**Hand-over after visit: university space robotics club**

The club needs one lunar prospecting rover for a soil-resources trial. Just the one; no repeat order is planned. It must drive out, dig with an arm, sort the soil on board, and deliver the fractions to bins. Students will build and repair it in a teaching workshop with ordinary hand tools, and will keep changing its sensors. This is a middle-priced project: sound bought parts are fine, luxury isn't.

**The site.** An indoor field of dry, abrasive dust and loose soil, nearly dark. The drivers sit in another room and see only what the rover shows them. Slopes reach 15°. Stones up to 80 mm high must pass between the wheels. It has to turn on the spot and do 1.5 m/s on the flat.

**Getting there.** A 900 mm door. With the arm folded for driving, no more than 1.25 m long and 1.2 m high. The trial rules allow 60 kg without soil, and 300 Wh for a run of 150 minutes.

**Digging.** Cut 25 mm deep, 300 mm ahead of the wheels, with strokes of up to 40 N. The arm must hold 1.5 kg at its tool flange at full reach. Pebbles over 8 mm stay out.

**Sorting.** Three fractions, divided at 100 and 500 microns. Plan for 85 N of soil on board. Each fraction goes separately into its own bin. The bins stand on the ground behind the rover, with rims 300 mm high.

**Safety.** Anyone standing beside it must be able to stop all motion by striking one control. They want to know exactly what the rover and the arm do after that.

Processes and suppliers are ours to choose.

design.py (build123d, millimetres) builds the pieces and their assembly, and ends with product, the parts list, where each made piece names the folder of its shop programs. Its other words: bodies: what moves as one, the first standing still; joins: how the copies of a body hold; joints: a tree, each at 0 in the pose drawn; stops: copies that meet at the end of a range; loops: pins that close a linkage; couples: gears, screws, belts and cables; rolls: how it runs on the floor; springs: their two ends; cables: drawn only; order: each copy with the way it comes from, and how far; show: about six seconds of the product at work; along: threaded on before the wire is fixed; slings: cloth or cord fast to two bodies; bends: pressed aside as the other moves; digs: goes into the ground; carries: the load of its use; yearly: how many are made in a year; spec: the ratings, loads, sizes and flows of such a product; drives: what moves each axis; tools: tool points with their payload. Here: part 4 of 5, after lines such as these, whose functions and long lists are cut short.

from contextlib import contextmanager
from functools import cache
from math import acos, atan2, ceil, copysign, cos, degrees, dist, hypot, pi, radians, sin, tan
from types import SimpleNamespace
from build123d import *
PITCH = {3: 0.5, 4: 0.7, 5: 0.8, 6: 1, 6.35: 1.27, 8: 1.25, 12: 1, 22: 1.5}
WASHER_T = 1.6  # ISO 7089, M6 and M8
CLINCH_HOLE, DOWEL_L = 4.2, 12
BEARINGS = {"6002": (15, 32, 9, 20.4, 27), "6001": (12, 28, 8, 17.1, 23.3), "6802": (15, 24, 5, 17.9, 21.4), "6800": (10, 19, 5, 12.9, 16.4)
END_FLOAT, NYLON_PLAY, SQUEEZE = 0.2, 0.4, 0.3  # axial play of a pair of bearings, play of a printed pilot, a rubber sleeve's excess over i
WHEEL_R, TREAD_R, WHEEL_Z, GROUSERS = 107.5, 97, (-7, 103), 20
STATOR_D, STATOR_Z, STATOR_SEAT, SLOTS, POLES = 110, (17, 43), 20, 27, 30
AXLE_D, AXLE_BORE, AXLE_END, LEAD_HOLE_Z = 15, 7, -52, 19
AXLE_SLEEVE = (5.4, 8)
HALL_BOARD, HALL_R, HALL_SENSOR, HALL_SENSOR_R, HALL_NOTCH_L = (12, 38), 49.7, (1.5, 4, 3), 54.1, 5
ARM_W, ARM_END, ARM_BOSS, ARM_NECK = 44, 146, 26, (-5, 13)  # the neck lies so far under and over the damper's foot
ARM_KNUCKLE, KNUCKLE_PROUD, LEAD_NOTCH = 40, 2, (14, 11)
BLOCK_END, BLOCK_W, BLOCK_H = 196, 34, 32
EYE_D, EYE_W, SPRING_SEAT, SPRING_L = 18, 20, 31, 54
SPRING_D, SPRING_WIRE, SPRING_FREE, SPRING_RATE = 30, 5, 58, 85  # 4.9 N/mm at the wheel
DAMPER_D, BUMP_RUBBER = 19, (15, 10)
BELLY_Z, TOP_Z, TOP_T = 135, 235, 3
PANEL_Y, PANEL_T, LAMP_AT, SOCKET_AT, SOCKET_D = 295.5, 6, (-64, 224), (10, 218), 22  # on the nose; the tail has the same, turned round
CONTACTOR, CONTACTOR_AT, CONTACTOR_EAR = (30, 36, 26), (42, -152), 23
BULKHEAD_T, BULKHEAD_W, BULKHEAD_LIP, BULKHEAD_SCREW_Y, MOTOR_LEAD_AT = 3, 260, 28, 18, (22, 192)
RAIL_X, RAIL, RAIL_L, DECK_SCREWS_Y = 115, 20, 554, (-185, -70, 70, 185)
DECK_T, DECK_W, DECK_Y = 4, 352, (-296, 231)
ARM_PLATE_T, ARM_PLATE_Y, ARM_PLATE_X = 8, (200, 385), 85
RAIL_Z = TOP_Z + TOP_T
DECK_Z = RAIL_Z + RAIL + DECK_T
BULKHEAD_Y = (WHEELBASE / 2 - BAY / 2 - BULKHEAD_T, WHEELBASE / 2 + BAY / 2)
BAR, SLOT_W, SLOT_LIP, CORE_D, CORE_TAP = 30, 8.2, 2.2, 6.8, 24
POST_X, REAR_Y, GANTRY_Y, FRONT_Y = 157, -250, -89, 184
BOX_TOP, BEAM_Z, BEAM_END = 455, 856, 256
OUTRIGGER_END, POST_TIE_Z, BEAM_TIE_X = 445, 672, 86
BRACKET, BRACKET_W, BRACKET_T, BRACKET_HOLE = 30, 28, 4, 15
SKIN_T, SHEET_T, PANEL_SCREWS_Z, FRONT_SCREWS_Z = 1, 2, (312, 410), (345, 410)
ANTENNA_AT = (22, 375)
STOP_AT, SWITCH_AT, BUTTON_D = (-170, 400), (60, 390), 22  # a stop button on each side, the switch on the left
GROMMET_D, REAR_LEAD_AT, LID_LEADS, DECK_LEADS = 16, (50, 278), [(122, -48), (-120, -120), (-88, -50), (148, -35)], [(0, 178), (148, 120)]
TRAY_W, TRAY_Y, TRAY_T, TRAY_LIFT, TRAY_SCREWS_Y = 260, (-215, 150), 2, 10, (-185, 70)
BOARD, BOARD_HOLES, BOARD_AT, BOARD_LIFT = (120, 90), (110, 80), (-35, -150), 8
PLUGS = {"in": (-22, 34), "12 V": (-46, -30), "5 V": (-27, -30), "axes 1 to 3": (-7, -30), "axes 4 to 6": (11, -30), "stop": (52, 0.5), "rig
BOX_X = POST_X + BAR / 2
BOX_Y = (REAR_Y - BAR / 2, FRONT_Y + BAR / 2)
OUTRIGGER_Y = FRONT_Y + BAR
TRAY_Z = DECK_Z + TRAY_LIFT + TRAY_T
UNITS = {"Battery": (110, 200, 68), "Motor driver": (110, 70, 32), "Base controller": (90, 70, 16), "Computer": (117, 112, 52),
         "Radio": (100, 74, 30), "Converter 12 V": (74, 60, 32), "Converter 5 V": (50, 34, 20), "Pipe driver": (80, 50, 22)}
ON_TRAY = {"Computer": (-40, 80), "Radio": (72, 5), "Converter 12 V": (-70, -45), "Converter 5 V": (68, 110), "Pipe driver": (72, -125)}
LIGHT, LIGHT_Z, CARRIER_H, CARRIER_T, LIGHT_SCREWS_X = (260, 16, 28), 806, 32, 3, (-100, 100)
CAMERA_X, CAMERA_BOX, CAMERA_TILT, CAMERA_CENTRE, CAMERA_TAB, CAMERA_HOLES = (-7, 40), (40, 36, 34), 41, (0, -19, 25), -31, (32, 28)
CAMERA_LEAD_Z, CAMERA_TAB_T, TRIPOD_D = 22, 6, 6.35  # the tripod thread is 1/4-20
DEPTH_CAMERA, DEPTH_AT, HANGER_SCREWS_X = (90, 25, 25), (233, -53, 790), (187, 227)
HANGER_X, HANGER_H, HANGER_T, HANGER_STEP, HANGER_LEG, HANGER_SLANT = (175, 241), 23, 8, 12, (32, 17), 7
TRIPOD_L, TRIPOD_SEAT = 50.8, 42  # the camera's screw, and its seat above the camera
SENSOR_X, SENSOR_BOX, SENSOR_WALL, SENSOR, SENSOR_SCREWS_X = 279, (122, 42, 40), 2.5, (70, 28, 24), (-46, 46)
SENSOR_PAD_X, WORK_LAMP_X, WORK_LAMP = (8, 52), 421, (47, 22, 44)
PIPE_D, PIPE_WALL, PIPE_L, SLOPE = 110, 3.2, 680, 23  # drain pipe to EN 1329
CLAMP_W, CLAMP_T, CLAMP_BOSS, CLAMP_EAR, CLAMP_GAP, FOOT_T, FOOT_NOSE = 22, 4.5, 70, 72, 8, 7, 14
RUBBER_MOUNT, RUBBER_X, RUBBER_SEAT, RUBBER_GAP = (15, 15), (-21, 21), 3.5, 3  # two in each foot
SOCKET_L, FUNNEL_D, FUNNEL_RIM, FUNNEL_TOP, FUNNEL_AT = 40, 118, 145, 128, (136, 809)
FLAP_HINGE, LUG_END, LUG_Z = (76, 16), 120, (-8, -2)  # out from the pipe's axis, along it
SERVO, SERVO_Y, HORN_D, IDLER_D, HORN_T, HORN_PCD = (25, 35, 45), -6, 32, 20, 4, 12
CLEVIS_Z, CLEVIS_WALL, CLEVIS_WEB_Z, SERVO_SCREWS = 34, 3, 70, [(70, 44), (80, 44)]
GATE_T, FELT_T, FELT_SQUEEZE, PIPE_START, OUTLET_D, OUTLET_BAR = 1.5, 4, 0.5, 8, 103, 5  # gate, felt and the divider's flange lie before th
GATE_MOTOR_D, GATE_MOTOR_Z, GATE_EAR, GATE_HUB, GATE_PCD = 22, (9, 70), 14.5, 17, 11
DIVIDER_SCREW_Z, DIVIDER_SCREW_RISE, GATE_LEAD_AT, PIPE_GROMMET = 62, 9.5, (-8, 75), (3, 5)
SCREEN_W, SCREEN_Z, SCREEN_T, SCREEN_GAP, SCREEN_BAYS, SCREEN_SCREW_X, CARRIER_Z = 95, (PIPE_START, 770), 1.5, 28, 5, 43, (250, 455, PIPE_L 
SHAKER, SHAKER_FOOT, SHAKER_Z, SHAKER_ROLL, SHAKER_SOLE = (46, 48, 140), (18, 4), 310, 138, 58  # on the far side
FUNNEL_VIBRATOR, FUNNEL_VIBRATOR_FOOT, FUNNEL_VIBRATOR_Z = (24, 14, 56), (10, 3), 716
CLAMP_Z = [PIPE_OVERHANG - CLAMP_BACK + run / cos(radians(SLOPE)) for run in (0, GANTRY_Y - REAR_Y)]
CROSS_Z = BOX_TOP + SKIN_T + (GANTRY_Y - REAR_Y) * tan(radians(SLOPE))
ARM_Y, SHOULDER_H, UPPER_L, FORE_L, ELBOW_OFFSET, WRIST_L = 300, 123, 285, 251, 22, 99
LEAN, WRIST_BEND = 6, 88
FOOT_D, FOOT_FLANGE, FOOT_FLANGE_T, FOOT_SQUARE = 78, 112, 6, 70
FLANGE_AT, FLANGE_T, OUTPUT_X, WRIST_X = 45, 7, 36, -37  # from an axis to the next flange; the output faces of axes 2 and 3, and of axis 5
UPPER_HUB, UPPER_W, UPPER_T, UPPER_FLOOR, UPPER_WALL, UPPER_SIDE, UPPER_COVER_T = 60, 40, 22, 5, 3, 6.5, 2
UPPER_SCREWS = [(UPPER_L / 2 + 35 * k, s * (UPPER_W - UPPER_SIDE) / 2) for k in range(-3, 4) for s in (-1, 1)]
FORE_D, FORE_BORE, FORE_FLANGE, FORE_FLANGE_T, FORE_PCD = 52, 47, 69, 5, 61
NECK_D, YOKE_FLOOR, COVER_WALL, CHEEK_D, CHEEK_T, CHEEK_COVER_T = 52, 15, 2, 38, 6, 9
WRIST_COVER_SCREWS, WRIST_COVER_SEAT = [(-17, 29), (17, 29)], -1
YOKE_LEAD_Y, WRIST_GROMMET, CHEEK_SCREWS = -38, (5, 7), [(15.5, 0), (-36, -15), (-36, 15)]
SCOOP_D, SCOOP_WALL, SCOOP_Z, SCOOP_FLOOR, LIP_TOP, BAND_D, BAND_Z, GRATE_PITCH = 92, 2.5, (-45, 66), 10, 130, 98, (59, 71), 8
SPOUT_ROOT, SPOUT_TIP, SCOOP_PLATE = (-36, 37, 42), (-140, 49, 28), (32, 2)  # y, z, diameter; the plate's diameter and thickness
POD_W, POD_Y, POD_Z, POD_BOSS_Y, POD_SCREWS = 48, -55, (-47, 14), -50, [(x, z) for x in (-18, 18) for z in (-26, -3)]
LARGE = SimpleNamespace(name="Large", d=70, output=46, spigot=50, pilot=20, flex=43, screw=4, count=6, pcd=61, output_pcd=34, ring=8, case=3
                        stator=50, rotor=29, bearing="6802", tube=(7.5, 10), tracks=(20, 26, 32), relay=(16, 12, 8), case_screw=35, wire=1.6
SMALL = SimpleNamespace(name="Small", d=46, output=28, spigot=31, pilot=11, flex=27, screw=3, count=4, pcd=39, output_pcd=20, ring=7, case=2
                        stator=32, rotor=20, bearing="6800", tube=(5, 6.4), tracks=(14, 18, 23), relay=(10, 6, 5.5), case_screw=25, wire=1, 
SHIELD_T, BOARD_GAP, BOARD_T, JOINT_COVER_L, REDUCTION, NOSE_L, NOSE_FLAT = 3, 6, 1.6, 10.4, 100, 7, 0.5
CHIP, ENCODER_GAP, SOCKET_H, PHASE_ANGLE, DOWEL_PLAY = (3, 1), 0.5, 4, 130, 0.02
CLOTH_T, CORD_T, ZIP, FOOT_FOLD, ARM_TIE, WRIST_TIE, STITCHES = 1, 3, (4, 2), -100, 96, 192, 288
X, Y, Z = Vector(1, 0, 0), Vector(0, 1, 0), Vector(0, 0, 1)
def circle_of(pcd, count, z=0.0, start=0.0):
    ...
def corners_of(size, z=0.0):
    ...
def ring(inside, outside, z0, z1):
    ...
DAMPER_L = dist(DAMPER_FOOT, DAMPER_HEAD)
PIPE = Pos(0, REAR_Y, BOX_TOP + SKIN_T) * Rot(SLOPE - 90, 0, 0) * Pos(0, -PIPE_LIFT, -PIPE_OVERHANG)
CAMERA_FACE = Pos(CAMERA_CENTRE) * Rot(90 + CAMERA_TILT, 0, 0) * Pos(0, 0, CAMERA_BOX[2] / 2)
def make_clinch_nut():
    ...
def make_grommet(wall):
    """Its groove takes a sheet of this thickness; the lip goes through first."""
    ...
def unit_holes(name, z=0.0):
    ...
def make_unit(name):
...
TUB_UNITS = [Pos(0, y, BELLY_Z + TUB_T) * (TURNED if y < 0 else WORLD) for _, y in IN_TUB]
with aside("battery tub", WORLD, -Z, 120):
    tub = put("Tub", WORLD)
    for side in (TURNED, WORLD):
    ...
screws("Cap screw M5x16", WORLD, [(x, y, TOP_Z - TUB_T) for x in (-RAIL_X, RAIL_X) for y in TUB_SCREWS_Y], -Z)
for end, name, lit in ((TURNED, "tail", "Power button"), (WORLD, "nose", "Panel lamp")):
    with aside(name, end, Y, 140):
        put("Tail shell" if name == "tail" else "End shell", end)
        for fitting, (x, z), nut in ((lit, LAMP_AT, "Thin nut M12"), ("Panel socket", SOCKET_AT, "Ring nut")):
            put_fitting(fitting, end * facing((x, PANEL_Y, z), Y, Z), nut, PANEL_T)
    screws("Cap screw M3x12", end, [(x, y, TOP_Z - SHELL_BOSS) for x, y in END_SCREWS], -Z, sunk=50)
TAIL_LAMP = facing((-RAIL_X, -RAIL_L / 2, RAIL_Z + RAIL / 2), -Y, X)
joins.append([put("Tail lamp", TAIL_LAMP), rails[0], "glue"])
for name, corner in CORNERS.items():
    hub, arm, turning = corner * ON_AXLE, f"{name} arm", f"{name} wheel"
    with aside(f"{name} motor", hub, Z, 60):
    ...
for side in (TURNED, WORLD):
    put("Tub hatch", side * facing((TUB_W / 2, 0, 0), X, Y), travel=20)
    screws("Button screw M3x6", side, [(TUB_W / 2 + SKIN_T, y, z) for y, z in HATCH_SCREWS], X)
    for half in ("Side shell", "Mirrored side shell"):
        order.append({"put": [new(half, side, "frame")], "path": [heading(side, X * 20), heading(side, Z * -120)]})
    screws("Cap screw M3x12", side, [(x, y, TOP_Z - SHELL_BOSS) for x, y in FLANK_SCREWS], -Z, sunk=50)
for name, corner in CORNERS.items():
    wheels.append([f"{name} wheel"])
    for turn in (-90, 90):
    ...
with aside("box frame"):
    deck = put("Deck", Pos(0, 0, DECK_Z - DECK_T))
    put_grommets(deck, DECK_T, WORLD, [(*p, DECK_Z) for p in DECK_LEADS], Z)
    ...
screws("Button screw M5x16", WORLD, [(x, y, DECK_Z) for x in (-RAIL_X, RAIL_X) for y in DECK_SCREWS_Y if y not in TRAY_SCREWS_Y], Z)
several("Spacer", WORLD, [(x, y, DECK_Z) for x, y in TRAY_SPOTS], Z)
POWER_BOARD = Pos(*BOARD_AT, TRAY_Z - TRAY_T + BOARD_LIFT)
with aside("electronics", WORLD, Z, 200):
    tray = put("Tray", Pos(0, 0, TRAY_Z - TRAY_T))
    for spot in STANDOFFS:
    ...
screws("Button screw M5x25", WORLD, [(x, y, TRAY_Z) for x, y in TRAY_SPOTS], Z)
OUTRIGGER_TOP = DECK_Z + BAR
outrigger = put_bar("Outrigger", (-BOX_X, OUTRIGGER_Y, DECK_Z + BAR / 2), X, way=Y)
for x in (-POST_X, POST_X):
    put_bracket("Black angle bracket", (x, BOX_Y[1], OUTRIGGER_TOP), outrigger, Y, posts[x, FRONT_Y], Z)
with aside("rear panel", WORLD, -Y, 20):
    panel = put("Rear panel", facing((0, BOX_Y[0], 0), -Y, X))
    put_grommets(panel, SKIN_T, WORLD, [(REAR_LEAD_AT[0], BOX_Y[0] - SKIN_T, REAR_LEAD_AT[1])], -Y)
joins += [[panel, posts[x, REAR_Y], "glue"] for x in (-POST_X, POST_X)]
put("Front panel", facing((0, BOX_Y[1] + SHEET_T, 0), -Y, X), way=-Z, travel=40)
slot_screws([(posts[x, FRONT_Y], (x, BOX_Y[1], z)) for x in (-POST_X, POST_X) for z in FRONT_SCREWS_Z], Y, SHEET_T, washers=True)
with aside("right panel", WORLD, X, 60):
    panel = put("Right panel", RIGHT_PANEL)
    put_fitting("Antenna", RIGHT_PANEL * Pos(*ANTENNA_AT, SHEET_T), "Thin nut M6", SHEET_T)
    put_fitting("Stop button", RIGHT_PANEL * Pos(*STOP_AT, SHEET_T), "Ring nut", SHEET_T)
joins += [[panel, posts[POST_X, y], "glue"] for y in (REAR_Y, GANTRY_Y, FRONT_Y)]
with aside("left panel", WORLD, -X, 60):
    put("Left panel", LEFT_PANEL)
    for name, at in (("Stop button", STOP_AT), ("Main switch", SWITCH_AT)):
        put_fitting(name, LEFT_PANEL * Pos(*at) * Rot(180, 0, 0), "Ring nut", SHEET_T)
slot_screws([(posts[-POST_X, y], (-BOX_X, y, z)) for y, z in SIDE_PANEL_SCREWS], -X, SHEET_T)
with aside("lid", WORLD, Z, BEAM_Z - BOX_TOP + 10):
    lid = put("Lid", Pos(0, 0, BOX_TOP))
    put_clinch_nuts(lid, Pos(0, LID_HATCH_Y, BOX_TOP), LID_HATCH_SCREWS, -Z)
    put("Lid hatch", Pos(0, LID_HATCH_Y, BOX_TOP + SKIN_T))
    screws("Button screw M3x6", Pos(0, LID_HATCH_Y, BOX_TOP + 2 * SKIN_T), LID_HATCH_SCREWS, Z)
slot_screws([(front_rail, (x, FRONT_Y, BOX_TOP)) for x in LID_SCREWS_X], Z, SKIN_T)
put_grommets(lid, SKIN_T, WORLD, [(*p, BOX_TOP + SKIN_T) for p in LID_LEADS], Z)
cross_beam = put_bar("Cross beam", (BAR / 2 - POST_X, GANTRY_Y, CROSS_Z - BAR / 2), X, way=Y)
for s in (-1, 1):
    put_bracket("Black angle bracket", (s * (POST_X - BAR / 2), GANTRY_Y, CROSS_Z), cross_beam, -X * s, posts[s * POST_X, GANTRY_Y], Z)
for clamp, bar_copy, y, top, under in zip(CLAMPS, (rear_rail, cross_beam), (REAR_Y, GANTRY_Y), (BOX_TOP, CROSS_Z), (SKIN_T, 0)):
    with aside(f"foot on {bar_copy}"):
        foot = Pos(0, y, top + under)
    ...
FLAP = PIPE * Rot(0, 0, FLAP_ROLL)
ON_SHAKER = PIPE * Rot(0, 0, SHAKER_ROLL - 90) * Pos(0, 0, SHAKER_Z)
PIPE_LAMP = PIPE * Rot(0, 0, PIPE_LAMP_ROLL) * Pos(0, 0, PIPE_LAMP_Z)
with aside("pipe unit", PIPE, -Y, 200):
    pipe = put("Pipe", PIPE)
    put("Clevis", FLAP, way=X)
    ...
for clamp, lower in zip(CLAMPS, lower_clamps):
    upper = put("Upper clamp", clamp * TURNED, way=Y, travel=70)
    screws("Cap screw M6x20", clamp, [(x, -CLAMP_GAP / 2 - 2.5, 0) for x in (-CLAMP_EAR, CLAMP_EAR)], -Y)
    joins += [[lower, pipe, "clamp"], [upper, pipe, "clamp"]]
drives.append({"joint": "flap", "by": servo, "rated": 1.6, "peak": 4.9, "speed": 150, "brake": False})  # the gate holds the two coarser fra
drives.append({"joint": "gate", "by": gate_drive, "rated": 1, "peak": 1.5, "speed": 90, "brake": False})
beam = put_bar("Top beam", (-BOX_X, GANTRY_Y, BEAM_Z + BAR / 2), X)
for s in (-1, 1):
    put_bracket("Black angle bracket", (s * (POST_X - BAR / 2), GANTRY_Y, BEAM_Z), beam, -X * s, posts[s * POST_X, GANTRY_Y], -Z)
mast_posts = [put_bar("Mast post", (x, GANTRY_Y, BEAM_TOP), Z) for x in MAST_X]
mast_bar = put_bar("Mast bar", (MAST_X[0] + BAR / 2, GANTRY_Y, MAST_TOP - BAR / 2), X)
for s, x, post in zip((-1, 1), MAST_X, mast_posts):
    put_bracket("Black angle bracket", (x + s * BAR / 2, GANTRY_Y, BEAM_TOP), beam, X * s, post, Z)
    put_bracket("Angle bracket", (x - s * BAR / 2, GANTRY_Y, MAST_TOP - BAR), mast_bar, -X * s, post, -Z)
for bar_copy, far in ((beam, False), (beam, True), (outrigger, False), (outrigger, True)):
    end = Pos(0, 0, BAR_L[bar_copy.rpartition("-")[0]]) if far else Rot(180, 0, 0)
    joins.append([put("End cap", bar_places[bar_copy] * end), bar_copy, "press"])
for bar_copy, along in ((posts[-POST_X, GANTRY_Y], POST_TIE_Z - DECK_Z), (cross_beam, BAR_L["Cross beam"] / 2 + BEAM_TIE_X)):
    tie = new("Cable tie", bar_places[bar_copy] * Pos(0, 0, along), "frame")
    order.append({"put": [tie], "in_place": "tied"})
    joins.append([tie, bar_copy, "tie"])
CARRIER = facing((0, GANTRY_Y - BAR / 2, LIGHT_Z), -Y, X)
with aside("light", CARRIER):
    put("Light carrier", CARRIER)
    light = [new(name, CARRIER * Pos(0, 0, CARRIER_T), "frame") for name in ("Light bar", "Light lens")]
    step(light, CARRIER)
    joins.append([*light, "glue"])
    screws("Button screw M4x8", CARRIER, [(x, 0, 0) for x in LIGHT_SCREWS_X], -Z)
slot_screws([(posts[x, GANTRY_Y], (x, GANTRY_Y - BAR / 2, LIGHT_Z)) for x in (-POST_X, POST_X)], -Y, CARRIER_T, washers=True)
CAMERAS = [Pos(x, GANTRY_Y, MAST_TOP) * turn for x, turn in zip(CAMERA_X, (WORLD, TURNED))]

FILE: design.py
for k, place in enumerate(CAMERAS):
    with aside(f"camera {k + 1}"):
        put("Camera housing", place)
        put("Camera", place * CAMERA_FACE)
        screws("Tapping screw 2.2x6.5", place * CAMERA_FACE, corners_of(CAMERA_HOLES, 2), Z)
    slot_screws([(mast_bar, point(place, CAMERA_TAB, 0, 0))], Z, CAMERA_TAB_T, washers=True)

with aside("depth camera", WORLD, -Z, 30):
    put("Camera hanger", WORLD)
    put("Depth camera", Pos(DEPTH_AT), way=-Z)
    put("Washer M6", Pos(DEPTH_AT) * Pos(0, 0, TRIPOD_SEAT))
    several("Tripod screw", Pos(DEPTH_AT), [(0, 0, TRIPOD_SEAT + WASHER_T)], Z, travel=75)
slot_screws([(beam, (x, GANTRY_Y, BEAM_Z)) for x in HANGER_SCREWS_X], -Z, HANGER_T, washers=True)

SENSOR_PLACE = Pos(SENSOR_X, OUTRIGGER_Y, OUTRIGGER_TOP)
put("Sensor housing", SENSOR_PLACE)
slot_screws([(outrigger, point(SENSOR_PLACE, x, 0, 0)) for x in SENSOR_SCREWS_X], Z, BRACKET_T, washers=True)
put("Range sensor", SENSOR_PLACE, travel=50)
screws("Button screw M3x8", SENSOR_PLACE, SENSOR_HOLES, -Y)
put("Sensor lid", SENSOR_PLACE * Pos(0, 0, SENSOR_BOX[2]))
screws("Tapping screw 2.2x6.5", SENSOR_PLACE * Pos(0, 0, SENSOR_BOX[2] + SHEET_T), SENSOR_LID_SCREWS, Z)
WORK_LAMP_PLACE = Pos(WORK_LAMP_X, OUTRIGGER_Y, OUTRIGGER_TOP)
slot_nut(outrigger, WORK_LAMP_PLACE.position, Z)
put("Work lamp", WORK_LAMP_PLACE)

# ---------------------------------------------------------------- arm
ARM_BASE = Pos(0, ARM_Y, RAIL_Z + ARM_PLATE_T)
SHOULDER = ARM_BASE * Pos(0, 0, SHOULDER_H)
UPPER = SHOULDER * Rot(LEAN, 0, 0)
ELBOW = UPPER * Pos(0, 0, UPPER_L) * Rot(90, 0, 0)
FOREARM = ELBOW * Pos(0, ELBOW_OFFSET, -FLANGE_AT) * Rot(180, 0, 0)
YOKE = UPPER * Pos(0, FORE_L, UPPER_L + ELBOW_OFFSET)
WRIST = YOKE * Rot(WRIST_BEND - 90, 0, 0)
TOOL = WRIST * Pos(0, 0, WRIST_L)
UPPER_ARM = UPPER * facing((OUTPUT_X, 0, 0), X, Z)
# axis: module, its frame, the link that holds its case, the link on its output, range from the pose, rated and peak N m, degrees a second
AXES = {1: (LARGE, ARM_BASE * IN_FOOT, "frame", "shoulder", (-150, 150), 10, 25, 60),
        2: (LARGE, SHOULDER * IN_BRACKET, "shoulder", "upper arm", (-90 - LEAN, 90 - LEAN), 25, 50, 60),
        3: (LARGE, ELBOW * IN_BRACKET, "forearm", "upper arm", (-80, 90), 25, 50, 60),
        4: (SMALL, FOREARM * Pos(0, 0, FORE_TUBE), "forearm", "yoke", (-100, 100), 5, 11, 90),
        5: (SMALL, WRIST * IN_KNUCKLE, "wrist", "yoke", (-90 - WRIST_BEND, 90 - WRIST_BEND), 5, 11, 90),
        6: (SMALL, WRIST * IN_WRIST, "wrist", "scoop", (-120, 120), 5, 11, 90)}
# The box and the funnel stand behind the arm: axes 2 and 3 have their whole ranges once it is turned aside, and the controller keeps it out of them
FREE_AFTER = {2: {"arm 1": 90, "arm 3": 80}, 3: {"arm 1": 90}}
TURNED_OUTPUTS = {2: UPPER_ARM, 3: UPPER_ARM * Pos(UPPER_L, 0, 0), 5: YOKE * ON_CHEEK}


def put_module(number, travel):
    """Builds a joint module, puts it into its link from behind and screws it in. Its sockets then lie open, until a cover goes on."""
    m, place, fixed, moving, span, rated, peak, speed = AXES[number]
    name, rotor, width, z, turned = f"arm {number}", f"rotor {number}", BEARINGS[m.bearing][2], stations(m), TURNED_OUTPUTS.get(number, place)
    with aside(f"module {number}", place, -Z, travel):
        housing = put(f"{m.name} housing", place, fixed)
        stator = put(f"{m.name} stator", place, fixed, -Z)
        with aside(f"rotor {number} on its shaft", place, -Z, 50):  # the bearings are pressed on by their inner rings, and then slide into their seats
            shaft = put(f"{m.name} shaft", place, rotor)
            magnets = put(f"{m.name} rotor", place, rotor, -Z)
            front = put_bearing(m.bearing, place * Pos(0, 0, -m.case - 1 - width), fixed, rotor, Z, 20)
            back = put_bearing(m.bearing, place * Pos(0, 0, 3 - m.housing - width), fixed, rotor, -Z, 20)
        with aside(f"shield {number}", place, -Z, 20):
            shield = put(f"{m.name} shield", place, fixed)
            sleeve = put(f"{m.name} lead sleeve", place * Pos(phase_at(m, z.floor)), fixed, Z, 10)
        fast = put(f"{m.name} motor magnet", place, rotor, -Z)
        case, wave = new(f"{m.name} reducer case", place, fixed), new(f"{m.name} wave generator", place, rotor)
        output = new(f"{m.name} reducer output", turned, moving)
        step([case, output, wave], place, Z, 70)
        slow = put(f"{m.name} output magnet", place, moving, -Z)
        put(f"{m.name} driver", place, fixed, -Z)
        screws("Cap screw M3x16", place, board_screws(m, z.back), -Z, fixed)
    screws(f"Cap screw M{m.screw}x{m.case_screw}", place, case_screws(m, screw_seat(m)), Z, fixed)
    if m is LARGE:
        put("Large cover", place, fixed, -Z, 20)
        screws("Cap screw M3x16", place, cover_screws(m, z.back - JOINT_COVER_L + 4), -Z, fixed)
    joins.extend([[front[1], shaft, "press"], [back[1], shaft, "press"], [sleeve, shield, "press"],
                  [front[0], housing, "glue"], [wave, shaft, "glue"], [stator, housing, "glue"], [magnets, shaft, "glue"], [fast, shaft, "glue"], [slow, output, "glue"]])
    on, moves = (moving, fixed) if number in (3, 5) else (fixed, moving)
    axis = -Z if number == 5 else Z
    hinge(name, on, moves, place, (0, 0, 0), axis, range=list(span), **({"after": FREE_AFTER[number]} if number in FREE_AFTER else {}))
    hinge(f"{name} rotor", fixed, rotor, place, (0, 0, 0), axis)
    couples.append({"follows": f"{name} rotor", "drive": name, "ratio": REDUCTION if number in (3, 5) else -REDUCTION, "between": [wave, output], "unit": True})
    drives.append({"joint": name, "by": [stator, magnets], "rated": rated, "peak": peak, "speed": speed, "brake": False})


def put_link(name, place, body, numbers, way=Z):
    """A link that sits on the outputs of these axes; its dowels are pressed in on the bench, and slide into the outputs."""
    with aside(f"{body} with its dowels", place, way, 40):
        link = put(name, place, body)
        for number in numbers:
            m, frame = AXES[number][:2]
            dowel, = several(f"Dowel {m.screw}", TURNED_OUTPUTS.get(number, frame), dowel_at(m, DOWEL_L / 2), -Z, body, 15)
            joins.append([dowel, link, "press"])
    return link


with aside("arm foot"):
    arm_foot = put("Arm foot", ARM_BASE)
    joins.append([put("Foot grommet", ARM_BASE * facing((0, -FOOT_D / 2 - 0.2, FOOT_LEAD_Z), -Y, X)), arm_foot, "press"])
    put_module(1, 80)
screws("Cap screw M5x12", ARM_BASE * Pos(0, 0, FOOT_FLANGE_T), FOOT_SCREWS, Z)
put_link("Shoulder", SHOULDER, "shoulder", [1])
screws("Button screw M4x14", AXES[1][1], output_screws(LARGE, FLANGE_T), Z, "shoulder")
put_module(2, 90)
upper_arm = put_link("Upper arm", UPPER_ARM, "upper arm", [2, 3])
screws("Cap screw M4x12", UPPER_ARM, output_screws(LARGE, UPPER_FLOOR), Z, "upper arm")
with aside("elbow", ELBOW, -X, 20):
    put("Elbow", ELBOW, "forearm")
    put_module(3, 90)
screws("Cap screw M4x12", UPPER_ARM * Pos(UPPER_L, 0, 0), output_screws(LARGE, UPPER_FLOOR), Z, "upper arm")
put("Upper arm cover", UPPER_ARM * Pos(0, 0, UPPER_T), "upper arm")
screws("Button screw M3x8", UPPER_ARM, [(*p, UPPER_T + UPPER_COVER_T) for p in UPPER_SCREWS], Z, "upper arm")
with aside("forearm", FOREARM):
    forearm = put("Forearm", FOREARM, "forearm")
    put_module(4, FORE_TUBE + 10)
screws("Cap screw M4x12", FOREARM, circle_of(FORE_PCD, 4, FORE_FLANGE_T, 45), Z, "forearm")
yoke = put_link("Yoke", YOKE, "yoke", [4, 5], Y)
screws("Cap screw M3x20", AXES[4][1], output_screws(SMALL, YOKE_FLOOR - SMALL.screw), Z, "yoke", SMALL.screw)
joins.append([put("Wrist grommet", YOKE * facing((CHEEK_X + 10, YOKE_LEAD_Y, 0), -X, Z), "yoke"), yoke, "press"])
with aside("wrist", WRIST, X, 90):
    put("Wrist", WRIST, "wrist")
    put_module(6, 70)
    put_module(5, 70)
    put("Wrist cover", WRIST, "wrist", X, 70)
    screws("Cap screw M3x35", WRIST, [(WRIST_COVER_SEAT, *p) for p in WRIST_COVER_SCREWS], X, "wrist", 30)
screws("Cap screw M3x12", YOKE * ON_CHEEK, output_screws(SMALL, CHEEK_T), Z, "yoke")
put("Cheek cover", YOKE, "yoke", -X)
screws("Button screw M3x14", YOKE, [(CHEEK_X - CHEEK_COVER_T, *p) for p in CHEEK_SCREWS], -X, "yoke")
several(f"Dowel {SMALL.screw}", TOOL, dowel_at(SMALL, -DOWEL_L / 2 - END_FLOAT), Z, "scoop")  # it is shut in between two blind holes
scoop = put("Scoop", TOOL, "scoop", travel=60)
put("Scoop plate", TOOL * Pos(0, 0, SCOOP_FLOOR), "scoop", travel=70)
screws("Cap screw M3x20", TOOL, output_screws(SMALL, SCOOP_FLOOR + SCOOP_PLATE[1]), Z, "scoop")
scoop_lip = put("Scoop lip", TOOL, "scoop")
for side in (X, -X):
    screws("Tapping screw 2.9x9.5", TOOL, [side * BAND_D / 2 + Z * LIP_SCREW_Z], side, "scoop")
VIBRATOR_PLACE = TOOL * Pos(0, POD_Y + 1.5 + VIBRATOR[0] / 2, POD_Z[0] + 8)
with aside("pod", TOOL, -Y, 30):
    pod = put("Pod", TOOL, "scoop")
    joins.append([put("Vibrator", VIBRATOR_PLACE, "scoop", Y), pod, "glue"])
screws("Tapping screw 2.9x13", TOOL, [(x, POD_SEAT, z) for x, z in POD_SCREWS], -Y, "scoop", POD_SEAT - POD_Y)

# Tiers and zip are sewn together on the bench; each bag is laid round the arm, zipped shut and tied.
ON_ONE_LINK = {"Upper waist cuff": "upper arm", "Arm tier": "upper arm"}  # these lie below the elbow, and go with the upper arm
cords = [new(name, UPPER, body) for name, body in (("Foot cord", "frame"), ("Arm cord", "upper arm"), ("Wrist cord", "forearm"))]
order.append({"put": cords, "in_place": "tied"})
joins += [[cord_copy, link, "tie"] for cord_copy, link in zip(cords, (arm_foot, upper_arm, forearm))]
for names, closure, ends, other in ((LOWER_TIERS, "Lower zip", cords[:2], "frame"), (UPPER_TIERS, "Upper zip", cords[1:], "forearm")):
    bag, closure = [new(name, UPPER, ON_ONE_LINK.get(name, other)) for name in names], new(closure, UPPER, "upper arm")
    order.extend({"put": [cloth], "in_place": "tied"} for cloth in (*bag, closure))
    joins += [[below, above, "sew"] for below, above in zip([ends[0], *bag], [*bag, ends[1]])] + [[cloth, closure, "sew"] for cloth in bag]
    slings += [[cloth, other, "upper arm"] for cloth in (*bag, closure) if cloth.removesuffix("-1") not in ON_ONE_LINK]


# ---------------------------------------------------------------- cables
# Rails   24 V 40 A   battery fuse, contactor   wheel drivers, 6 mm2; each draws 20 A at most. The tail's button switches the battery on
#         24 V 10 A   battery fuse              the nose's charging socket, 2.5 mm2
#         24 V  2 A   battery fuse              base controller, nose lamp, the button's lamp
#         24 V 35 A   battery fuse              tail socket, tail lamp, loop, main switch and power board, 4 mm2; the board's fuses add up to 33 A:
#         24 V 15 A   relay, fuse               axes 1 to 3, 1.5 mm2; each draws 5 A at most
#         24 V 7.5 A  relay, fuse               axes 4 to 6, 0.75 mm2; each draws 2.5 A at most. Both pairs and CAN run through the hollow outputs
#         24 V        fuses of 7.5, 2 and 1 A   the two converters, the stop circuit
#         12 V 10 A   converter                 computer, pipe driver
#          5 V  5 A   converter                 radio; cameras and range sensor take theirs from the computer's USB
# Loads   hub motors, 0.75 N m/A and 20 A peak in the phases, and their Hall boards: one channel each of a dual driver, by the lead in the axle
#         arm motors 1 to 3 (10 A peak in the phases) and 4 to 6 (4 A): the round driver in each joint, which also reads both encoder rings
#         scoop vibrator: spare output of driver 6
#         flap servo, gate motor, shaker with the pipe's lamp, funnel vibrator, light bar, work lamp: the pipe driver's six channels; the servo's data lead goes to its serial port
# Stop    two latching buttons, one on each side, are joined in series on the power board;
#         the two contacts of either open both leads to the arm's relay, the pipe driver's enable input and, back through the loop, the wheels' contactor;
#         the main switch drops them too. Without supply, a normally closed relay on each wheel and arm driver shorts the motor's phases.
#         No motor has a holding brake: the rover stops and only creeps on a slope, and the arm sinks slowly. It is parked with the scoop on the ground
def on(body, frame, *spots, along=None):
    """Points of a cable's way; `along` is the line on which it passes them, where that matters."""
    return [(body, Vector(point(frame, *p)), along and Vector(heading(frame, along))) for p in spots]


def fixed(*spots, along=None):
    return on("frame", WORLD, *spots, along=along)


def cable(d, colour, *runs):
    way, through = [stop for run in runs for stop in run], []
    for k, (body, at, along) in enumerate(way):
        ahead = sum(((way[n + 1][1] - way[n][1]).normalized() for n in (k - 1, k) if 0 <= n < len(way) - 1), Vector())
        ahead = along * copysign(1, along.dot(ahead)) if along else ahead
        through.append([body, [round(v, 2) for v in at], [round(v, 3) for v in ahead.normalized()]])
    cables.append({"d": d, "finish": f"{colour} rubber", "through": through})


def plug(place, name, x):
    """On a cased unit's row of sockets; the controller's face forward and back."""
    _, width, high = UNITS[name]
    if name == "Base controller":
        return on("frame", place, (x, width / 2 - 3, high + 2), along=Y)
    return on("frame", place, (x, width / 2 - 8, high + 3), along=Z)


def on_tray(name, x):
    return plug(Pos(*ON_TRAY[name], TRAY_Z), name, x)


def on_board(name):
    return on("frame", POWER_BOARD, (*PLUGS[name], 1.6), along=Z)


def bushed(at, way, shift=(0, 0, 0)):
    """Straight through a grommet."""
    return fixed(*[Vector(at) + Vector(shift) + way * s for s in (-5, 5)], along=way)


def jumper(d, colour, start, end, top):
    """An arch from one socket to another."""
    a, b = start[0][1], end[0][1]
    cable(d, colour, start, fixed(((a.X + b.X) / 2, (a.Y + b.Y) / 2, top)), end)


def into_nose(end, x, z):
    return on("frame", end, *[(x, y, z) for y in (BULKHEAD_Y[0] - 3, BULKHEAD_Y[1] + 5)], along=Y)


lead_x, lead_z = MOTOR_LEAD_AT
for end, driver in ((TURNED, TUB_UNITS[1]), (WORLD, TUB_UNITS[2])):
    battery, controller = end * TUB_UNITS[0], CONTROLLER * end
    cable(4.5, "black", plug(battery, "Battery", 38), on("frame", end, (38, 118, 226), (38, 160, 212)), plug(driver, "Motor driver", 38))
    cable(3, "grey", plug(controller, "Base controller", 4), on("frame", end, (-2, 90, 214), (0, 158, 204)), plug(driver, "Motor driver", 0))
    cable(7, "black", plug(battery, "Battery", 24), on("frame", end, (22, 116, 229), (lead_x - 3, 160, 208)), into_nose(end, lead_x - 2.8, lead_z),
          on("frame", end, (SOCKET_AT[0] + 2, PANEL_Y - 18, SOCKET_AT[1] - 5), along=Y + Z))
    for colour, s in (("red", 1.2), ("black", -1.2)):
        cable(2, colour, plug(battery, "Battery", 2 * s - 25), on("frame", end, (2 * s - 22, 114, 224), (s - 19, 160, 206 + s)), into_nose(end, 3.5 - lead_x, lead_z + s), on("frame", end, (-36, 266, 207 + s), (LAMP_AT[0] + 6, PANEL_Y - 17, LAMP_AT[1] + s)))

ON_CONTACTOR, CONTACTOR_END = Pos(*CONTACTOR_AT, TOP_Z - 11), CONTACTOR[1] / 2
cable(4.5, "red", plug(TURNED * TUB_UNITS[0], "Battery", -36), fixed((36, -110, 224)), on("frame", ON_CONTACTOR, (-6, CONTACTOR_END, 0), along=Y))
cable(4.5, "red", on("frame", ON_CONTACTOR, (2, 12, 11 - CONTACTOR[2]), along=Z), plug(TUB_UNITS[1], "Motor driver", -44))
cable(4.5, "red", on("frame", ON_CONTACTOR, (10, CONTACTOR_END, 0), along=Y), fixed((52, 110, 224), along=Y), fixed((47, 160, 212)), plug(TUB_UNITS[2], "Motor driver", 44))
cable(2, "yellow", on("frame", ON_CONTACTOR, (-12, -CONTACTOR_END, -11), along=Y), into_nose(TURNED, 1 - lead_x, lead_z + 4.5),
      on("frame", TURNED, (SOCKET_AT[0] - 8, PANEL_Y - 18, SOCKET_AT[1]), along=Y + X))  # the contactor's coil
cable(3, "red", plug(TUB_UNITS[0], "Battery", -16), fixed((-16, 76, 222)), plug(CONTROLLER, "Base controller", 16))
cable(3, "yellow", plug(CONTROLLER * TURNED, "Base controller", -14), on("frame", TURNED, (13, 90, 220), (13, 160, 198)), into_nose(TURNED, lead_x + 0.6, lead_z - 4.7),
      on("frame", TURNED, (SOCKET_AT[0] - 3, PANEL_Y - 18, SOCKET_AT[1] - 3), along=Y + Z))  # CAN
for name, corner in CORNERS.items():
    hub, arm = corner * ON_AXLE, f"{name} arm"
    inboard = -copysign(1, corner.position.Y * heading(corner, Y)[1])
    socket, grommet, *bay = [(x, inboard * y, z) for x, y, z in ((lead_x + 6, 51, 172), (lead_x + 3.5, 26, lead_z), (38, 11, 190), (62, 19, 182), (96, 19, 170), (122, 6, 149))]
    cable(5, "black", on("frame", corner, socket, along=Z), on("frame", corner, grommet, along=Y), on("frame", corner, *bay[:-1]), on(arm, corner, bay[-1]),
          on(arm, corner, (ARM_END - LEAD_NOTCH[0] + 3.5, 0, WHEEL_R + BLOCK_H / 2), along=Z), on(arm, hub, (0, 0, AXLE_END + 3), (0, 0, LEAD_HOLE_Z - 7), along=Z))
    for colour, (u, v, _) in zip(("grey", "yellow", "green", "blue"), corners_of((1.9, 1.9))):  # the Hall lead and the phases leave the jacket in the axle
        end = [(u, 33, STATOR_Z[0] - 6), (0, HALL_R - 4.5, STATOR_Z[0] - 5.5)] if colour == "grey" else [(3 * u, STATOR_D / 2 - 21, LEAD_HOLE_Z + 2 * v)]
        cable(1.8, colour, on(arm, hub, (u, -v, LEAD_HOLE_Z - 7), along=Z), on(arm, hub, (u, 7, LEAD_HOLE_Z + v), (u, 12, LEAD_HOLE_Z + v), *end, along=Y))

REAR_LEAD, PLUG_TOP = (REAR_LEAD_AT[0], BOX_Y[0] + 1, REAR_LEAD_AT[1]), Vector(-SOCKET_AT[0], -PANEL_Y - 14, SOCKET_AT[1] + 18)
SWITCH, STOP = [Vector(42 - BOX_X - SHEET_T, *at) for at in (SWITCH_AT, STOP_AT)]
cable(8, "black", fixed(PLUG_TOP, along=Z), fixed((-7, -310, 272), (20, -310, 295), (44, -294, 284)), bushed(REAR_LEAD, Y, (0, 0, -1.5)),
      fixed((44, -226, 292), (10, -190, 345), (-60, -40, 395)), fixed(SWITCH + Z * 5, along=X))
cable(3, "red", on("frame", TAIL_LAMP, (RAIL / 2, 0, 4), along=X), fixed((-70, -291, 247), (-34, -302, 247), PLUG_TOP - (4, 0, 1)))
cable(7, "red", fixed(SWITCH - Z * 5, along=X), fixed((-90, 20, 372), (-76, -85, 345)), on_board("in"))
cable(4, "black", fixed(STOP, along=X), fixed((-30, -155, 370)), on_board("stop"))
cable(4, "black", fixed((BOX_X + SHEET_T - 42, *STOP_AT), along=X), fixed((60, -168, 385)), on_board("right stop"))
jumper(4, "red", on_board("12 V"), on_tray("Converter 12 V", -24), 360)
jumper(3, "red", on_board("5 V"), on_tray("Converter 5 V", -12), 384)
jumper(3, "yellow", on_board("enable"), on_tray("Pipe driver", -20), 330)
cable(3, "yellow", on_tray("Pipe driver", -14), fixed((54, -150, 335), (46, -212, 316), (44, -227, 296)))  # the contactor's coil leads and CAN join the loop
jumper(4, "red", on_tray("Converter 12 V", -8), on_tray("Computer", -48), 366)
jumper(4, "red", on_tray("Converter 12 V", 20), on_tray("Pipe driver", -8), 345)
jumper(3, "red", on_tray("Converter 5 V", 12), on_tray("Radio", 10), 338)
jumper(5, "blue", on_tray("Computer", 46), on_tray("Radio", -36), 368)
jumper(3, "grey", on_tray("Computer", 36), on_tray("Pipe driver", -2), 395)
cable(3, "black", on_tray("Radio", 36), fixed((BOX_X + SHEET_T - 9, *ANTENNA_AT), along=X))

PIPE_LEADS, LIGHT_LEAD, CAMERA_LEADS, DEPTH_LEAD = [(*at, BOX_TOP - 1) for at in LID_LEADS]
CAMERA_DROPS = [(-28, -68, 975), (-54, -68, 870), (-68, -70, 770), (-76, -70, 660)], [(22, -102, 975), (-20, -70, 945), (-34, -68, 870), (-46, -66, 770), (-64, -60, 670)]
for place, s, drop in zip(CAMERAS, (-1, 1), CAMERA_DROPS):
    cable(4, "black", on("frame", place * CAMERA_FACE, (0, -4, -12)), on("frame", place, (0, 0, CAMERA_LEAD_Z), along=Y), on("frame", place, (0, 21, 2)), fixed(*drop),
          bushed(CAMERA_LEADS, -Z, (3 * s, 0, 0)), fixed((5 * s - 76, 30, 405)), on_tray("Computer", 6 * s - 26))
cable(4, "black", fixed(Vector(DEPTH_AT) - (DEPTH_CAMERA[0] / 2, 0, DEPTH_CAMERA[2] / 2), along=X), fixed((162, -62, 745), (157, -68, 680), (157, -68, 580), (151, -43, 515)), bushed(DEPTH_LEAD, -Z),
      fixed((70, 70, 405)), on_tray("Computer", 24))
cable(3, "black", on("frame", CARRIER, (-LIGHT[0] / 2, -8, CARRIER_T + 8), along=X), fixed((-152, -114, 786), (-173, -110, 760), (-176, -108, 725), (-168, -107, POST_TIE_Z + 2), (-158, -109, 560)),
      bushed(LIGHT_LEAD, -Z), fixed((-20, -115, 405)), on_tray("Pipe driver", 4))

FROM_FUNNEL = [(FUNNEL_VIBRATOR[0] / 2, FUNNEL_D / 2 + 9, FUNNEL_VIBRATOR_Z - 12), (32, 58, PIPE_L - 10), (42, 46, PIPE_L - 70), (52, 32, PIPE_L - 160), (62, 18, CLAMP_Z[1] + 50), (86, 16, CLAMP_Z[1] + 14)]
SERVO_PLUGS = [(FLAP_HINGE[0], SERVO_Y + s * 3, FLAP_HINGE[1] - SERVO[0] / 2 + SERVO[2]) for s in (-1, 1)]
PIPE_WIRES = (("black", on("frame", FLAP, SERVO_PLUGS[0], along=Z) + on("frame", FLAP, (82, 10, 105), (84, 2, 160), (88, 0, 215), (70, 8, 280), (68, 4, CLAMP_Z[1] - 50), (88, -6, CLAMP_Z[1] - 12))),
              ("brown", on("frame", PIPE, *FROM_FUNNEL)), ("brown", on("frame", PIPE * Pos(2, 1, 4), *FROM_FUNNEL)))
for k, (colour, source) in enumerate(PIPE_WIRES):  # they hang slack, and pass under the cross beam
    x = 104 + 7 * k
    cable(2.5, colour, source, fixed((x - 2, -120, 556 + 3 * k), (x + 2, -113, CROSS_Z - BAR + 6)), fixed((x + 4, GANTRY_Y, CROSS_Z - BAR - 4), along=Y), bushed(PIPE_LEADS, -Z, (3 * k - 3, 0, 0)),
          on_tray("Pipe driver", 10 + 4 * k))
cable(2.5, "red", on("frame", FLAP, SERVO_PLUGS[1], along=Z), on("frame", FLAP, (78, 6, 66), (80, 28, 72)), fixed((52, -370, 380), (36, -316, 318), (41, -292, 292)),
      bushed(REAR_LEAD, Y, (1.5, 0, 4.2)), fixed((62, -215, 320), (84, -140, 340)), on_tray("Pipe driver", 22))
cable(3, "black", on("frame", PIPE, (0, GATE_LEAD_AT[0] + 2, GATE_MOTOR_Z[1])), on("frame", PIPE, (-10, *GATE_LEAD_AT), (-PIPE_D / 2 - 3, *GATE_LEAD_AT), along=X),
      on("frame", PIPE, (-68, 8, 75), (-46, 44, 78), (0, 62, 82)), fixed((44, -366, 385), (26, -322, 322), (38, -298, 294)), bushed(REAR_LEAD, Y, (-1.5, 0, 4.2)),
      fixed((66, -215, 314), (92, -140, 336)), on_tray("Pipe driver", 28))
SHAKER_PLUG = Vector(-SHAKER[0] / 2, SHAKER_SOLE + 12, 30)
cable(4, "black", on("frame", ON_SHAKER, SHAKER_PLUG, along=X), fixed((-100, -160, 560), (-114, -130, 510)), bushed(LIGHT_LEAD, -Z, (4, 0, 0)), fixed((-20, -108, 398)), on_tray("Pipe driver", -30))
cable(2, "black", on("frame", PIPE_LAMP, (PIPE_D / 2 + 1.2, -6, 0), *[Vector(PIPE_D / 2 + 2, 0, a / 3).rotate(Axis.Z, -a) for a in (30, 60, 90)]), on("frame", ON_SHAKER, SHAKER_PLUG - Z * 40, along=X))

ARM_LEAD, OUTRIGGER_LEADS = [(*at, DECK_Z - 1.5) for at in DECK_LEADS]
FROM_SENSOR = on("frame", SENSOR_PLACE, (-SENSOR[0] / 2, -4, 16), (-SENSOR_BOX[0] / 2 - 3, 0, 16), along=X) + fixed((195, 200, 300))
FROM_LAMP = on("frame", WORK_LAMP_PLACE, (-WORK_LAMP[0] / 2, -6, 22), along=X) + fixed((374, 195, 302), (330, 189, 288), (250, 189, 288), (206, 190, 291))
for s, source, socket in ((-1, FROM_SENSOR, on_tray("Computer", 12)), (1, FROM_LAMP, on_tray("Pipe driver", -24))):
    cable(4, "black", source, fixed((187 + 3 * s, 184, 272), (180, 170 + 3 * s, 246), (162, 140 + 4 * s, 242)), bushed(OUTRIGGER_LEADS, Z, (3 * s, 0, 0)), fixed((136, 108, 335), (80, 60 - 50 * s, 392)), socket)
cable(1.5, "red", fixed((190, 184, 272), (197, 192, 258), (190, 184, 244), (172, 156, 243)))


def module_socket(number, side):
    """At one of the two bus sockets on a joint's driver: the leads of side 1 leave outward, the others toward the hollow output."""
    m, place, body = AXES[number][:3]
    inner, outer = bus_socket_x(m)
    return on(body, place, (outer if side > 0 else 2 - inner, 0, stations(m).back - SOCKET_H + 0.5), along=X)


def past_rim(number):
    """In over the module's rim to its socket."""
    m, place, body = AXES[number][:3]
    return on(body, place, (m.d / 2 + 1, 0, stations(m).back - SOCKET_H + 0.5), along=X) + module_socket(number, 1)


def hollow(number):
    """From the driver's other socket out through the hollow output."""
    m, place, _, moving = AXES[number][:4]
    return module_socket(number, -1) + on(moving, place, (0, 0, stations(m).rings + 1), (0, 0, -2), along=Z)


# In the arm the bus runs as loose cores, which take the tight bends. Each ends in a single-pole plug of 3 mm, so they pass the hollow outputs one by one;
# they are drawn as one bundle
cable(4, "black", on_board("axes 1 to 3"), fixed((-10, -60, 385), (2, 120, 380)), bushed(ARM_LEAD, -Z, (-2.5, 0, 3)), fixed((0, 198, 250), (0, 228, 251)),
      on("frame", ARM_BASE, (0, -FOOT_D / 2 - 4, FOOT_LEAD_Z), along=Y), module_socket(1, 1))
cable(3, "black", on_board("axes 4 to 6"), fixed((4, -60, 388), (7, 120, 381), (3, 166, 342)))  # the wrist's pair and the CAN pair join the bundle
cable(3, "grey", on_tray("Computer", 0), fixed((-24, 150, 362), (-2, 166, 338)))
cable(4, "black", hollow(1), on("shoulder", SHOULDER, (0, 10.5, -36), (-12, 23, -33), (-36, 20, -37), (-41, 7, -43)), past_rim(2))
cable(4, "black", hollow(2), on("upper arm", UPPER_ARM, (14, 0, 14), (UPPER_L - 14, 0, 14), along=X), hollow(3)[::-1])
cable(3, "black", past_rim(3)[::-1], on("forearm", ELBOW, (-42, 6, -42), (-44, 18, -37), (-34, 28, -32), (-18, 28, -33), (-6, 26, -46)),
      on("forearm", FOREARM, (6, 0, 50), (20, 0, FORE_TUBE + stations(SMALL).back - 11)), module_socket(4, 1))
cable(3, "black", hollow(4), on("yoke", YOKE, (-9, YOKE_LEAD_Y, 0), (CHEEK_X + 4, YOKE_LEAD_Y, 0), along=X),
      on("yoke", YOKE, (CHEEK_X - 5, YOKE_LEAD_Y + 9, 0), (CHEEK_X - 5, -9, 0), along=Y), hollow(5)[::-1])
cable(3, "black", past_rim(5)[::-1], module_socket(6, 1))
cable(2.5, "red", hollow(6), on("scoop", TOOL, (0, -7, SCOOP_LEAD_Z), (0, -44, SCOOP_LEAD_Z), along=Y), on("scoop", VIBRATOR_PLACE, (0, 0, VIBRATOR[1]), along=Z))
for m, place, body, *_ in AXES.values():  # the three phases, through shield and board to their socket
    for colour, (x, y, _) in zip(("yellow", "green", "blue"), circle_of(1.25 * m.wire, 3)):
        cable(m.wire, colour, on(body, place, *[phase_at(m, z) + (x, y, 0) for z in (4 - m.housing, stations(m).front)], along=Z),
              on(body, place, phase_at(m, stations(m).back - 3) + (5 * m.wire, 3 * y, 0), along=X))


# ================================================================ pieces
def made(material, finish, *names):
    return {name: {"folder": name.lower().replace(" ", "_"), "material": material, "finish": finish} for name in names}


def bought(what, material, finish, grams=None, threads=(), **more):
    entry = {"bought": what, "material": material, "finish": finish, **more}
    return entry | ({"grams": grams} if grams else {}) | ({"threads": list(threads)} if threads else {})


def tapped(d, spots, way, depth, male=False):
    return [{"male": male, "d": d, "pitch": PITCH[d], "from": list(Vector(p)), "to": list(Vector(p) + way * depth)} for p in spots]


def unit(name, what, finish, grams):
    case = "ABS" if finish.endswith("plastic") else "aluminium 6063-T6"
    return {name: bought(what, case, finish, grams, () if name == "Base controller" else tapped(4, unit_holes(name), Z, 9))}


def module_parts(m, kind, watts, grams):
    reducer = f"strain wave reducer, {kind}, {REDUCTION}:1, {m.d} mm, sealed, with crossed roller bearing and cable tube"
    motor = f"frameless brushless motor {m.stator} mm, 24 V {watts} W"
    return {f"{m.name} reducer case": bought(reducer, "steel C45", "steel", grams[0]),
            f"{m.name} reducer output": bought(reducer, "steel C45", "steel", grams[1], tapped(m.screw, output_screws(m, 0), -Z, 9)),
            f"{m.name} wave generator": bought(reducer, "steel C45", "brass", grams[2]),
            f"{m.name} stator": bought(motor, "electrical steel M270-35A", "copper", grams[3]),
            f"{m.name} rotor": bought(motor, "steel C45", "nickel", grams[4]),
            f"{m.name} lead sleeve": bought(f"silicone sleeve, bore {m.sleeve[0]}", "silicone", "white rubber"),
            f"{m.name} motor magnet": bought(f"encoder magnet ring, bore {BEARINGS[m.bearing][0]}", "steel C45", "dark grey plastic", 2),
            f"{m.name} output magnet": bought(f"encoder magnet ring, bore {m.tube[1]}", "steel C45", "dark grey plastic", 1),
            f"{m.name} driver": bought(f"round servo driver {m.d - 2} mm, 24 V {watts // 10} A, CAN, with two magnetic encoders and a normally closed relay across the phases", "FR4", "green plastic", grams[5])}


AL, SHEET_AL, STAINLESS = "aluminium 6061-T6", "aluminium 5052-H32", "stainless steel 304"
BLACK_AL, BLACK, CREAM, RED = "#17181a paint", "#1a1a1c plastic", "#e6dcb4 plastic", "#a81c2c paint"
BLACK_ANODISED, RED_ANODISED = "#17181a anodised aluminium", "#a81c2c anodised aluminium"
STANDARDS = {"Cap screw": "ISO4762", "Button screw": "ISO7380", "Tapping screw": "TAPPING"}
HUB_MOTOR = "frameless outer-rotor hub motor 120 mm, 24 V 150 W"
DAMPER = f"coil-over damper, {DAMPER_L:.0f} between eyes, spring {SPRING_RATE} N/mm, {SPRING_FREE} free and {SPRING_L} fitted, with bump rubber"
SERVO_NAME = "serial bus servo 12 V 20 W, 45 x 25 x 35, steel gears, 1.6 N m rated and 4.9 at stall, with round horn and idler"
GATE_MOTOR_NAME = "planetary gear motor 22 mm, 12 V 4 W, 1 N m, with encoder and output flange"
LIGHT_NAME = "LED light bar 12 V 12 W, 260 mm"
ORIGIN = [(0, 0, 0)]

pieces = {
    **made("PA12", CREAM, "Wheel half"),
    **made(AL, BLACK_ANODISED, "Hub shell", "Hub cover", "Swing arm", "Axle block", "Arm foot", "Shoulder", "Upper arm", "Elbow", "Forearm", "Yoke", "Wrist", "Large housing", "Small housing"),
    **made(AL, RED_ANODISED, "Hub cap", "Trim ring"),
    **made(AL, "aluminium", "Deck", "Deck rail", "Arm plate", "Light carrier", "Large shaft", "Small shaft", "Large shield", "Small shield"),
    **made("stainless steel 303", "stainless steel", "Axle", "Pivot pin"),
    **made(SHEET_AL, BLACK_AL, "Top plate", "Bulkhead", "Tub", "Tub hatch", "Left panel"),
    **made(SHEET_AL, BLACK_ANODISED, "Upper arm cover"),
    **made(SHEET_AL, "aluminium", "Tray", "Lid", "Lid hatch"),
    **made(SHEET_AL, "#54575c anodised aluminium", "Rear panel"),
    **made(STAINLESS, "stainless steel", "Screen frame", "Gate", "Scoop plate"),
    **made("aluminium 6063-T6", "aluminium", "Corner post", "Box rail", "Cross beam", "Outrigger"),
    **made("aluminium 6063-T6", BLACK_ANODISED, "Gantry post", "Top beam", "Mast post", "Mast bar"),
    **made(SHEET_AL, "#0c0c0e paint", "Right panel"),  # it expands as the posts do that it is bonded to
    **made("acrylic", "#0c0c0e plastic", "Front panel"),
    **made("PVC", "#26282c plastic", "Pipe"),
    **made("PA12", BLACK, "End shell", "Tail shell", "Side shell", "Mirrored side shell", "Funnel", "Flap", "Flap crank", "Clamp foot", "Clamp block", "Shaker saddle", "Screen carrier", "Outlet divider",
           "Camera housing", "Camera hanger", "Sensor housing", "Sensor lid", "Large cover", "Wrist cover", "Cheek cover", "Scoop", "Scoop lip"),
    **made("PA12", "#55585e plastic", "Clevis", "Pod"),
    **made("foam", "black foam", "Flap gasket"),
    **made("felt", "black felt", "Gate felt"),
    **made("fabric", "white fabric", *TIERS),
    **made("FR4", "green plastic", "Power board", "Hall board"),
    **{name: {"bought": f"{STANDARDS[kind]} {size}", "finish": "blackened steel" if size in ("M6x10", "M6x14", "M6x16", "M6x20") else "stainless steel"}
       for name in places for kind, _, size in [name.rpartition(" ")] if kind in STANDARDS},
    **{f"Bearing {number} {part} ring": {"bought": f"BEARING {number}"} for number in BEARINGS for part in ("inner", "outer")},
    "Washer M6": {"bought": "ISO7089 M6", "finish": "blackened steel"},
    "Washer M8": {"bought": "ISO7089 M8"},
    "Foot grommet": bought("cable grommet 8 mm", "rubber", "black rubber"),
    **{f"Grommet for {wall} mm": bought(f"cable grommet {GROMMET_D} mm, groove {wall} mm", "rubber", "black rubber") for wall in (SKIN_T, BULKHEAD_T, DECK_T)},
    "Axle sleeve": bought(f"silicone sleeve, bore {AXLE_SLEEVE[0]}", "silicone", "white rubber"),
    "Wrist grommet": bought(f"silicone sleeve, bore {WRIST_GROMMET[0]}", "silicone", "black rubber"),
    "Pipe grommet": bought(f"silicone sleeve, bore {PIPE_GROMMET[0]}", "silicone", "black rubber"),
    "Edge seal": bought(f"silicone edge profile with a thin lip, for {SCREEN_T} mm sheet", "silicone", "black rubber"),
    "Rubber mount": bought("rubber mount 15 x 15, M4 at both ends, 45 Shore A, 35 N/mm", "rubber", "black rubber", 7,
                           tapped(4, ORIGIN, Z, 5.5) + tapped(4, [(0, 0, RUBBER_MOUNT[1])], -Z, 5.5)),
    "Cable tie": bought("cable tie 3.6 x 200", "PA6", BLACK, 1),
    "Clinch nut": {"bought": "CLINCH M3"},

    **{f"Dowel {m.screw}": {"bought": f"ISO2338 {m.screw}x{DOWEL_L}"} for m in (LARGE, SMALL)},
    "Lock nut M6": {"bought": "ISO7040 M6"},
    "Lock nut M4": {"bought": "ISO10511 M4"},
    "Thin nut M6": {"bought": "ISO4035 M6"},
    "Thin nut M12": {"bought": "ISO4035 M12x1"},
    "Standoff": {"bought": f"STANDOFF M3x{BOARD_LIFT}"},
    "Spacer": bought(f"spacer 10 x 5.3 x {TRAY_LIFT}", AL, "aluminium"),
    "Ring nut": bought("ring nut M22x1.5", "PA6", BLACK, 3, tapped(22, ORIGIN, Z, 6)),
    "Slot nut": bought("slot nut M6 for slot 8, with sprung ball", "mild steel S235", "zinc steel", 8, tapped(6, [(0, 0, -0.6)], -Z, 6.5)),
    "Angle bracket": bought("angle bracket 30 x 30 for slot 8", "aluminium A380", "aluminium"),
    "Black angle bracket": bought("angle bracket 30 x 30 for slot 8, black", "aluminium A380", BLACK_AL),
    "End cap": bought("end cap 30 x 30 with ribbed peg", "PA6", BLACK),
    "Bush": bought("flanged polymer plain bearing 10 x 12 x 10", "acetal (POM)", "dark grey plastic"),
    "Damper body": bought(DAMPER, AL, RED, 60),
    "Damper rod": bought(DAMPER, "steel C45", "steel", 50),
    "Spring": bought(DAMPER, "spring steel", "blackened steel", 50),
    "Bump rubber": bought(DAMPER, "rubber", "black rubber", 2),
    "Hall sensor": bought("Hall latch 5 V 3 mA, flat TO-92", "PA6", BLACK),
    "Hub stator": bought(HUB_MOTOR, "electrical steel M270-35A", "steel", 640),
    "Hub winding": bought(HUB_MOTOR, "copper", "copper", 260),
    "Hub magnet ring": bought(HUB_MOTOR, "mild steel S235", "nickel", 330),
    **unit("Battery", "lithium battery 24 V 15 Ah with protection, thermistor, remote switch input and fuses of 40, 35, 10 and 2 A", "blue plastic", 2400),
    **unit("Motor driver", "dual brushless driver 24 V 2 x 20 A, CAN, with normally closed relays across the phases", "aluminium", 260),
    **unit("Base controller", "vehicle controller 24 V 3 W with radio receiver and CAN", BLACK_AL, 110),
    **unit("Computer", "fanless computer 12 V 25 W with USB and two CAN ports", "dark grey paint", 620),
    **unit("Radio", "wireless router 5 V 5 W", "white plastic", 150),
    **unit("Converter 12 V", "DC converter 24 V to 12 V 10 A", "aluminium", 240),
    **unit("Converter 5 V", "DC converter 24 V to 5 V 5 A", "aluminium", 55),
    **unit("Pipe driver", "six-channel motor and lamp driver 12 V 5 A, CAN, with enable and encoder inputs and a serial servo port", "blue plastic", 80),
    "Contactor": bought("DC contactor 24 V 60 A, coil 24 V 3 W", "PA6-GF30", BLACK, 70),
    "Panel lamp": bought("LED panel lamp 12 mm, 24 V 0.3 W", "PC", "red plastic", 8, tapped(12, ORIGIN, -Z, 18, True)),
    "Power button": bought("latching push button 12 mm, 24 V 2 A, lit red", "PC", "red plastic", 10, tapped(12, ORIGIN, -Z, 18, True)),
    "Panel socket": bought("round socket M22 with plug, two poles for 24 V 40 A and four for signals", "brass C360", BLACK, 60, tapped(SOCKET_D, ORIGIN, -Z, 18, True)),
    "Tail lamp": bought("self-adhesive LED tail lamp 24 V 0.3 W, with fused lead", "PC", "red plastic", 4),
    "Stop button": bought("latching stop button 22 mm, 24 V 6 A, two normally closed contacts", "PC", "red plastic", 45, tapped(22, ORIGIN, -Z, 14, True)),
    "Main switch": bought("battery isolator switch 22 mm, 48 V 50 A", "PC", "red plastic", 80, tapped(22, ORIGIN, -Z, 14, True)),
    "Antenna": bought("rod antenna 2.4 and 5 GHz", "ABS", BLACK, 22, tapped(6, ORIGIN, -Z, 9, True)),
    "Light bar": bought(LIGHT_NAME, "aluminium 6063-T6", BLACK_AL, 170, tapped(4, [(x, 0, 0) for x in LIGHT_SCREWS_X], Z, 8)),
    "Light lens": bought(LIGHT_NAME, "PC", "#ddd9bd plastic", 20),
    "Camera": bought("USB camera module 5 V 1 W, wide angle", "ABS", "grey plastic", 22),
    "Depth camera": bought("stereo depth camera 5 V 3.5 W, USB", AL, BLACK_AL, 75, tapped(TRIPOD_D, ORIGIN, -Z, 9)),
    "Tripod screw": bought("socket cap screw 1/4-20 x 2", STAINLESS, "stainless steel", threads=tapped(TRIPOD_D, [(0, 0, 25 - TRIPOD_L)], -Z, 25, True)),
    "Range sensor": bought("lidar range sensor 5 V 1 W, USB", "ABS", BLACK, 50, tapped(3, [(x, y + SENSOR_WALL, z) for x, y, z in SENSOR_HOLES], Y, 8)),
    "Work lamp": bought("LED work lamp 12 V 5 W on a ball foot", "aluminium A380", BLACK_AL, 85, tapped(6, ORIGIN, -Z, 7.5, True)),
    "Lower clamp": bought("rubber-lined pipe clamp 110 mm, half with M8 boss", "mild steel S235", "blackened steel", 95,
                          tapped(8, [(0, CLAMP_BOSS, 0)], -Y, 11) + tapped(6, [(x, CLAMP_GAP / 2, 0) for x in (-CLAMP_EAR, CLAMP_EAR)], Y, 7)),
    "Upper clamp": bought("rubber-lined pipe clamp 110 mm, plain half", "mild steel S235", "blackened steel", 75),
    "Servo case": bought(SERVO_NAME, AL, BLACK_AL, 64, [hole for way in (Y, -Y) for hole in tapped(3, [on_servo(way, 0, at) for at in SERVO_SCREWS], -way, 6)]),
    "Servo horn": bought(SERVO_NAME, AL, "aluminium", 15, [hole for way in (Y, -Y) for hole in tapped(3, horn_screws(way, HORN_T), -way, HORN_T - 0.1)]),
    "Shaker": bought("cased vibration motor 12 V 30 W, 4000 rpm, 160 N", "aluminium A380", BLACK_AL, 600),
    "Funnel vibrator": bought("cased vibration motor 12 V 4 W, 3000 rpm", "ABS", BLACK, 60),
    "Gate motor": bought(GATE_MOTOR_NAME, "steel C45", "nickel", 100),
    "Gate hub": bought(GATE_MOTOR_NAME, "steel C45", "steel", 11, tapped(3, [(x, y, GATE_T) for x, y, _ in GATE_SCREWS], Z, 5)),
    "Pipe lamp": bought("LED 5 mm, 12 V 0.2 W, on a sleeved lead with adhesive pad", "PC", "red plastic", 2),
    "Vibrator": bought("cased vibration motor 7 x 25, 24 V 1 W", "brass C260", "nickel", 5),
    "Coarse mesh": bought("woven wire mesh 500 micron", STAINLESS, "stainless steel", 75),
    "Fine mesh": bought("woven wire mesh 100 micron", STAINLESS, "stainless steel", 22),
    **{name: bought("drawcord 3 mm", "fabric", "black fabric", 3) for name in ("Foot cord", "Arm cord", "Wrist cord")},
    **{name: bought(f"open-end coil zip {ZIP[0]} mm", "fabric", "white fabric", 3) for name in ("Lower zip", "Upper zip")},
    **module_parts(LARGE, "flat cup size 20, 28 N m rated and 57 peak", 100, (380, 220, 50, 95, 30, 22)),
    **module_parts(SMALL, "cup size 11, 5 N m rated and 11 peak", 40, (125, 60, 15, 44, 20, 9)),
}


def copies(name, piece):
    return [place * piece for place in places[name]]


if __name__ == "__main__":
    assembly = Compound(children=[
        *copies("Top plate", make_top_plate()),  # Top plate
        *copies("Deck rail", make_deck_rail()),  # Deck rail
        *copies("Arm plate", make_arm_plate()),  # Arm plate
        *copies("Bulkhead", make_bulkhead()),  # Bulkhead
        *copies("Grommet for 3 mm", make_grommet(BULKHEAD_T)),  # Grommet for 3 mm
        *copies("Swing arm", make_swing_arm()),  # Swing arm
        *copies("Axle block", make_axle_block()),  # Axle block
        *copies("Bush", make_bush()),  # Bush
        *copies("Pivot pin", make_pivot_pin()),  # Pivot pin
        *copies("Damper body", make_damper_body()),  # Damper body
        *copies("Damper rod", make_damper_rod()),  # Damper rod
        *copies("Spring", make_spring()),  # Spring
        *copies("Bump rubber", ring(6, BUMP_RUBBER[0], 0, BUMP_RUBBER[1])),  # Bump rubber
        *copies("Base controller", make_unit("Base controller")),  # Base controller
        *copies("Tub", make_tub()),  # Tub
        *copies("Clinch nut", make_clinch_nut()),  # Clinch nut
        *copies("Tub hatch", make_tub_hatch()),  # Tub hatch
        *copies("Contactor", make_contactor()),  # Contactor
        *copies("Battery", make_unit("Battery")),  # Battery
        *copies("Motor driver", make_unit("Motor driver")),  # Motor driver
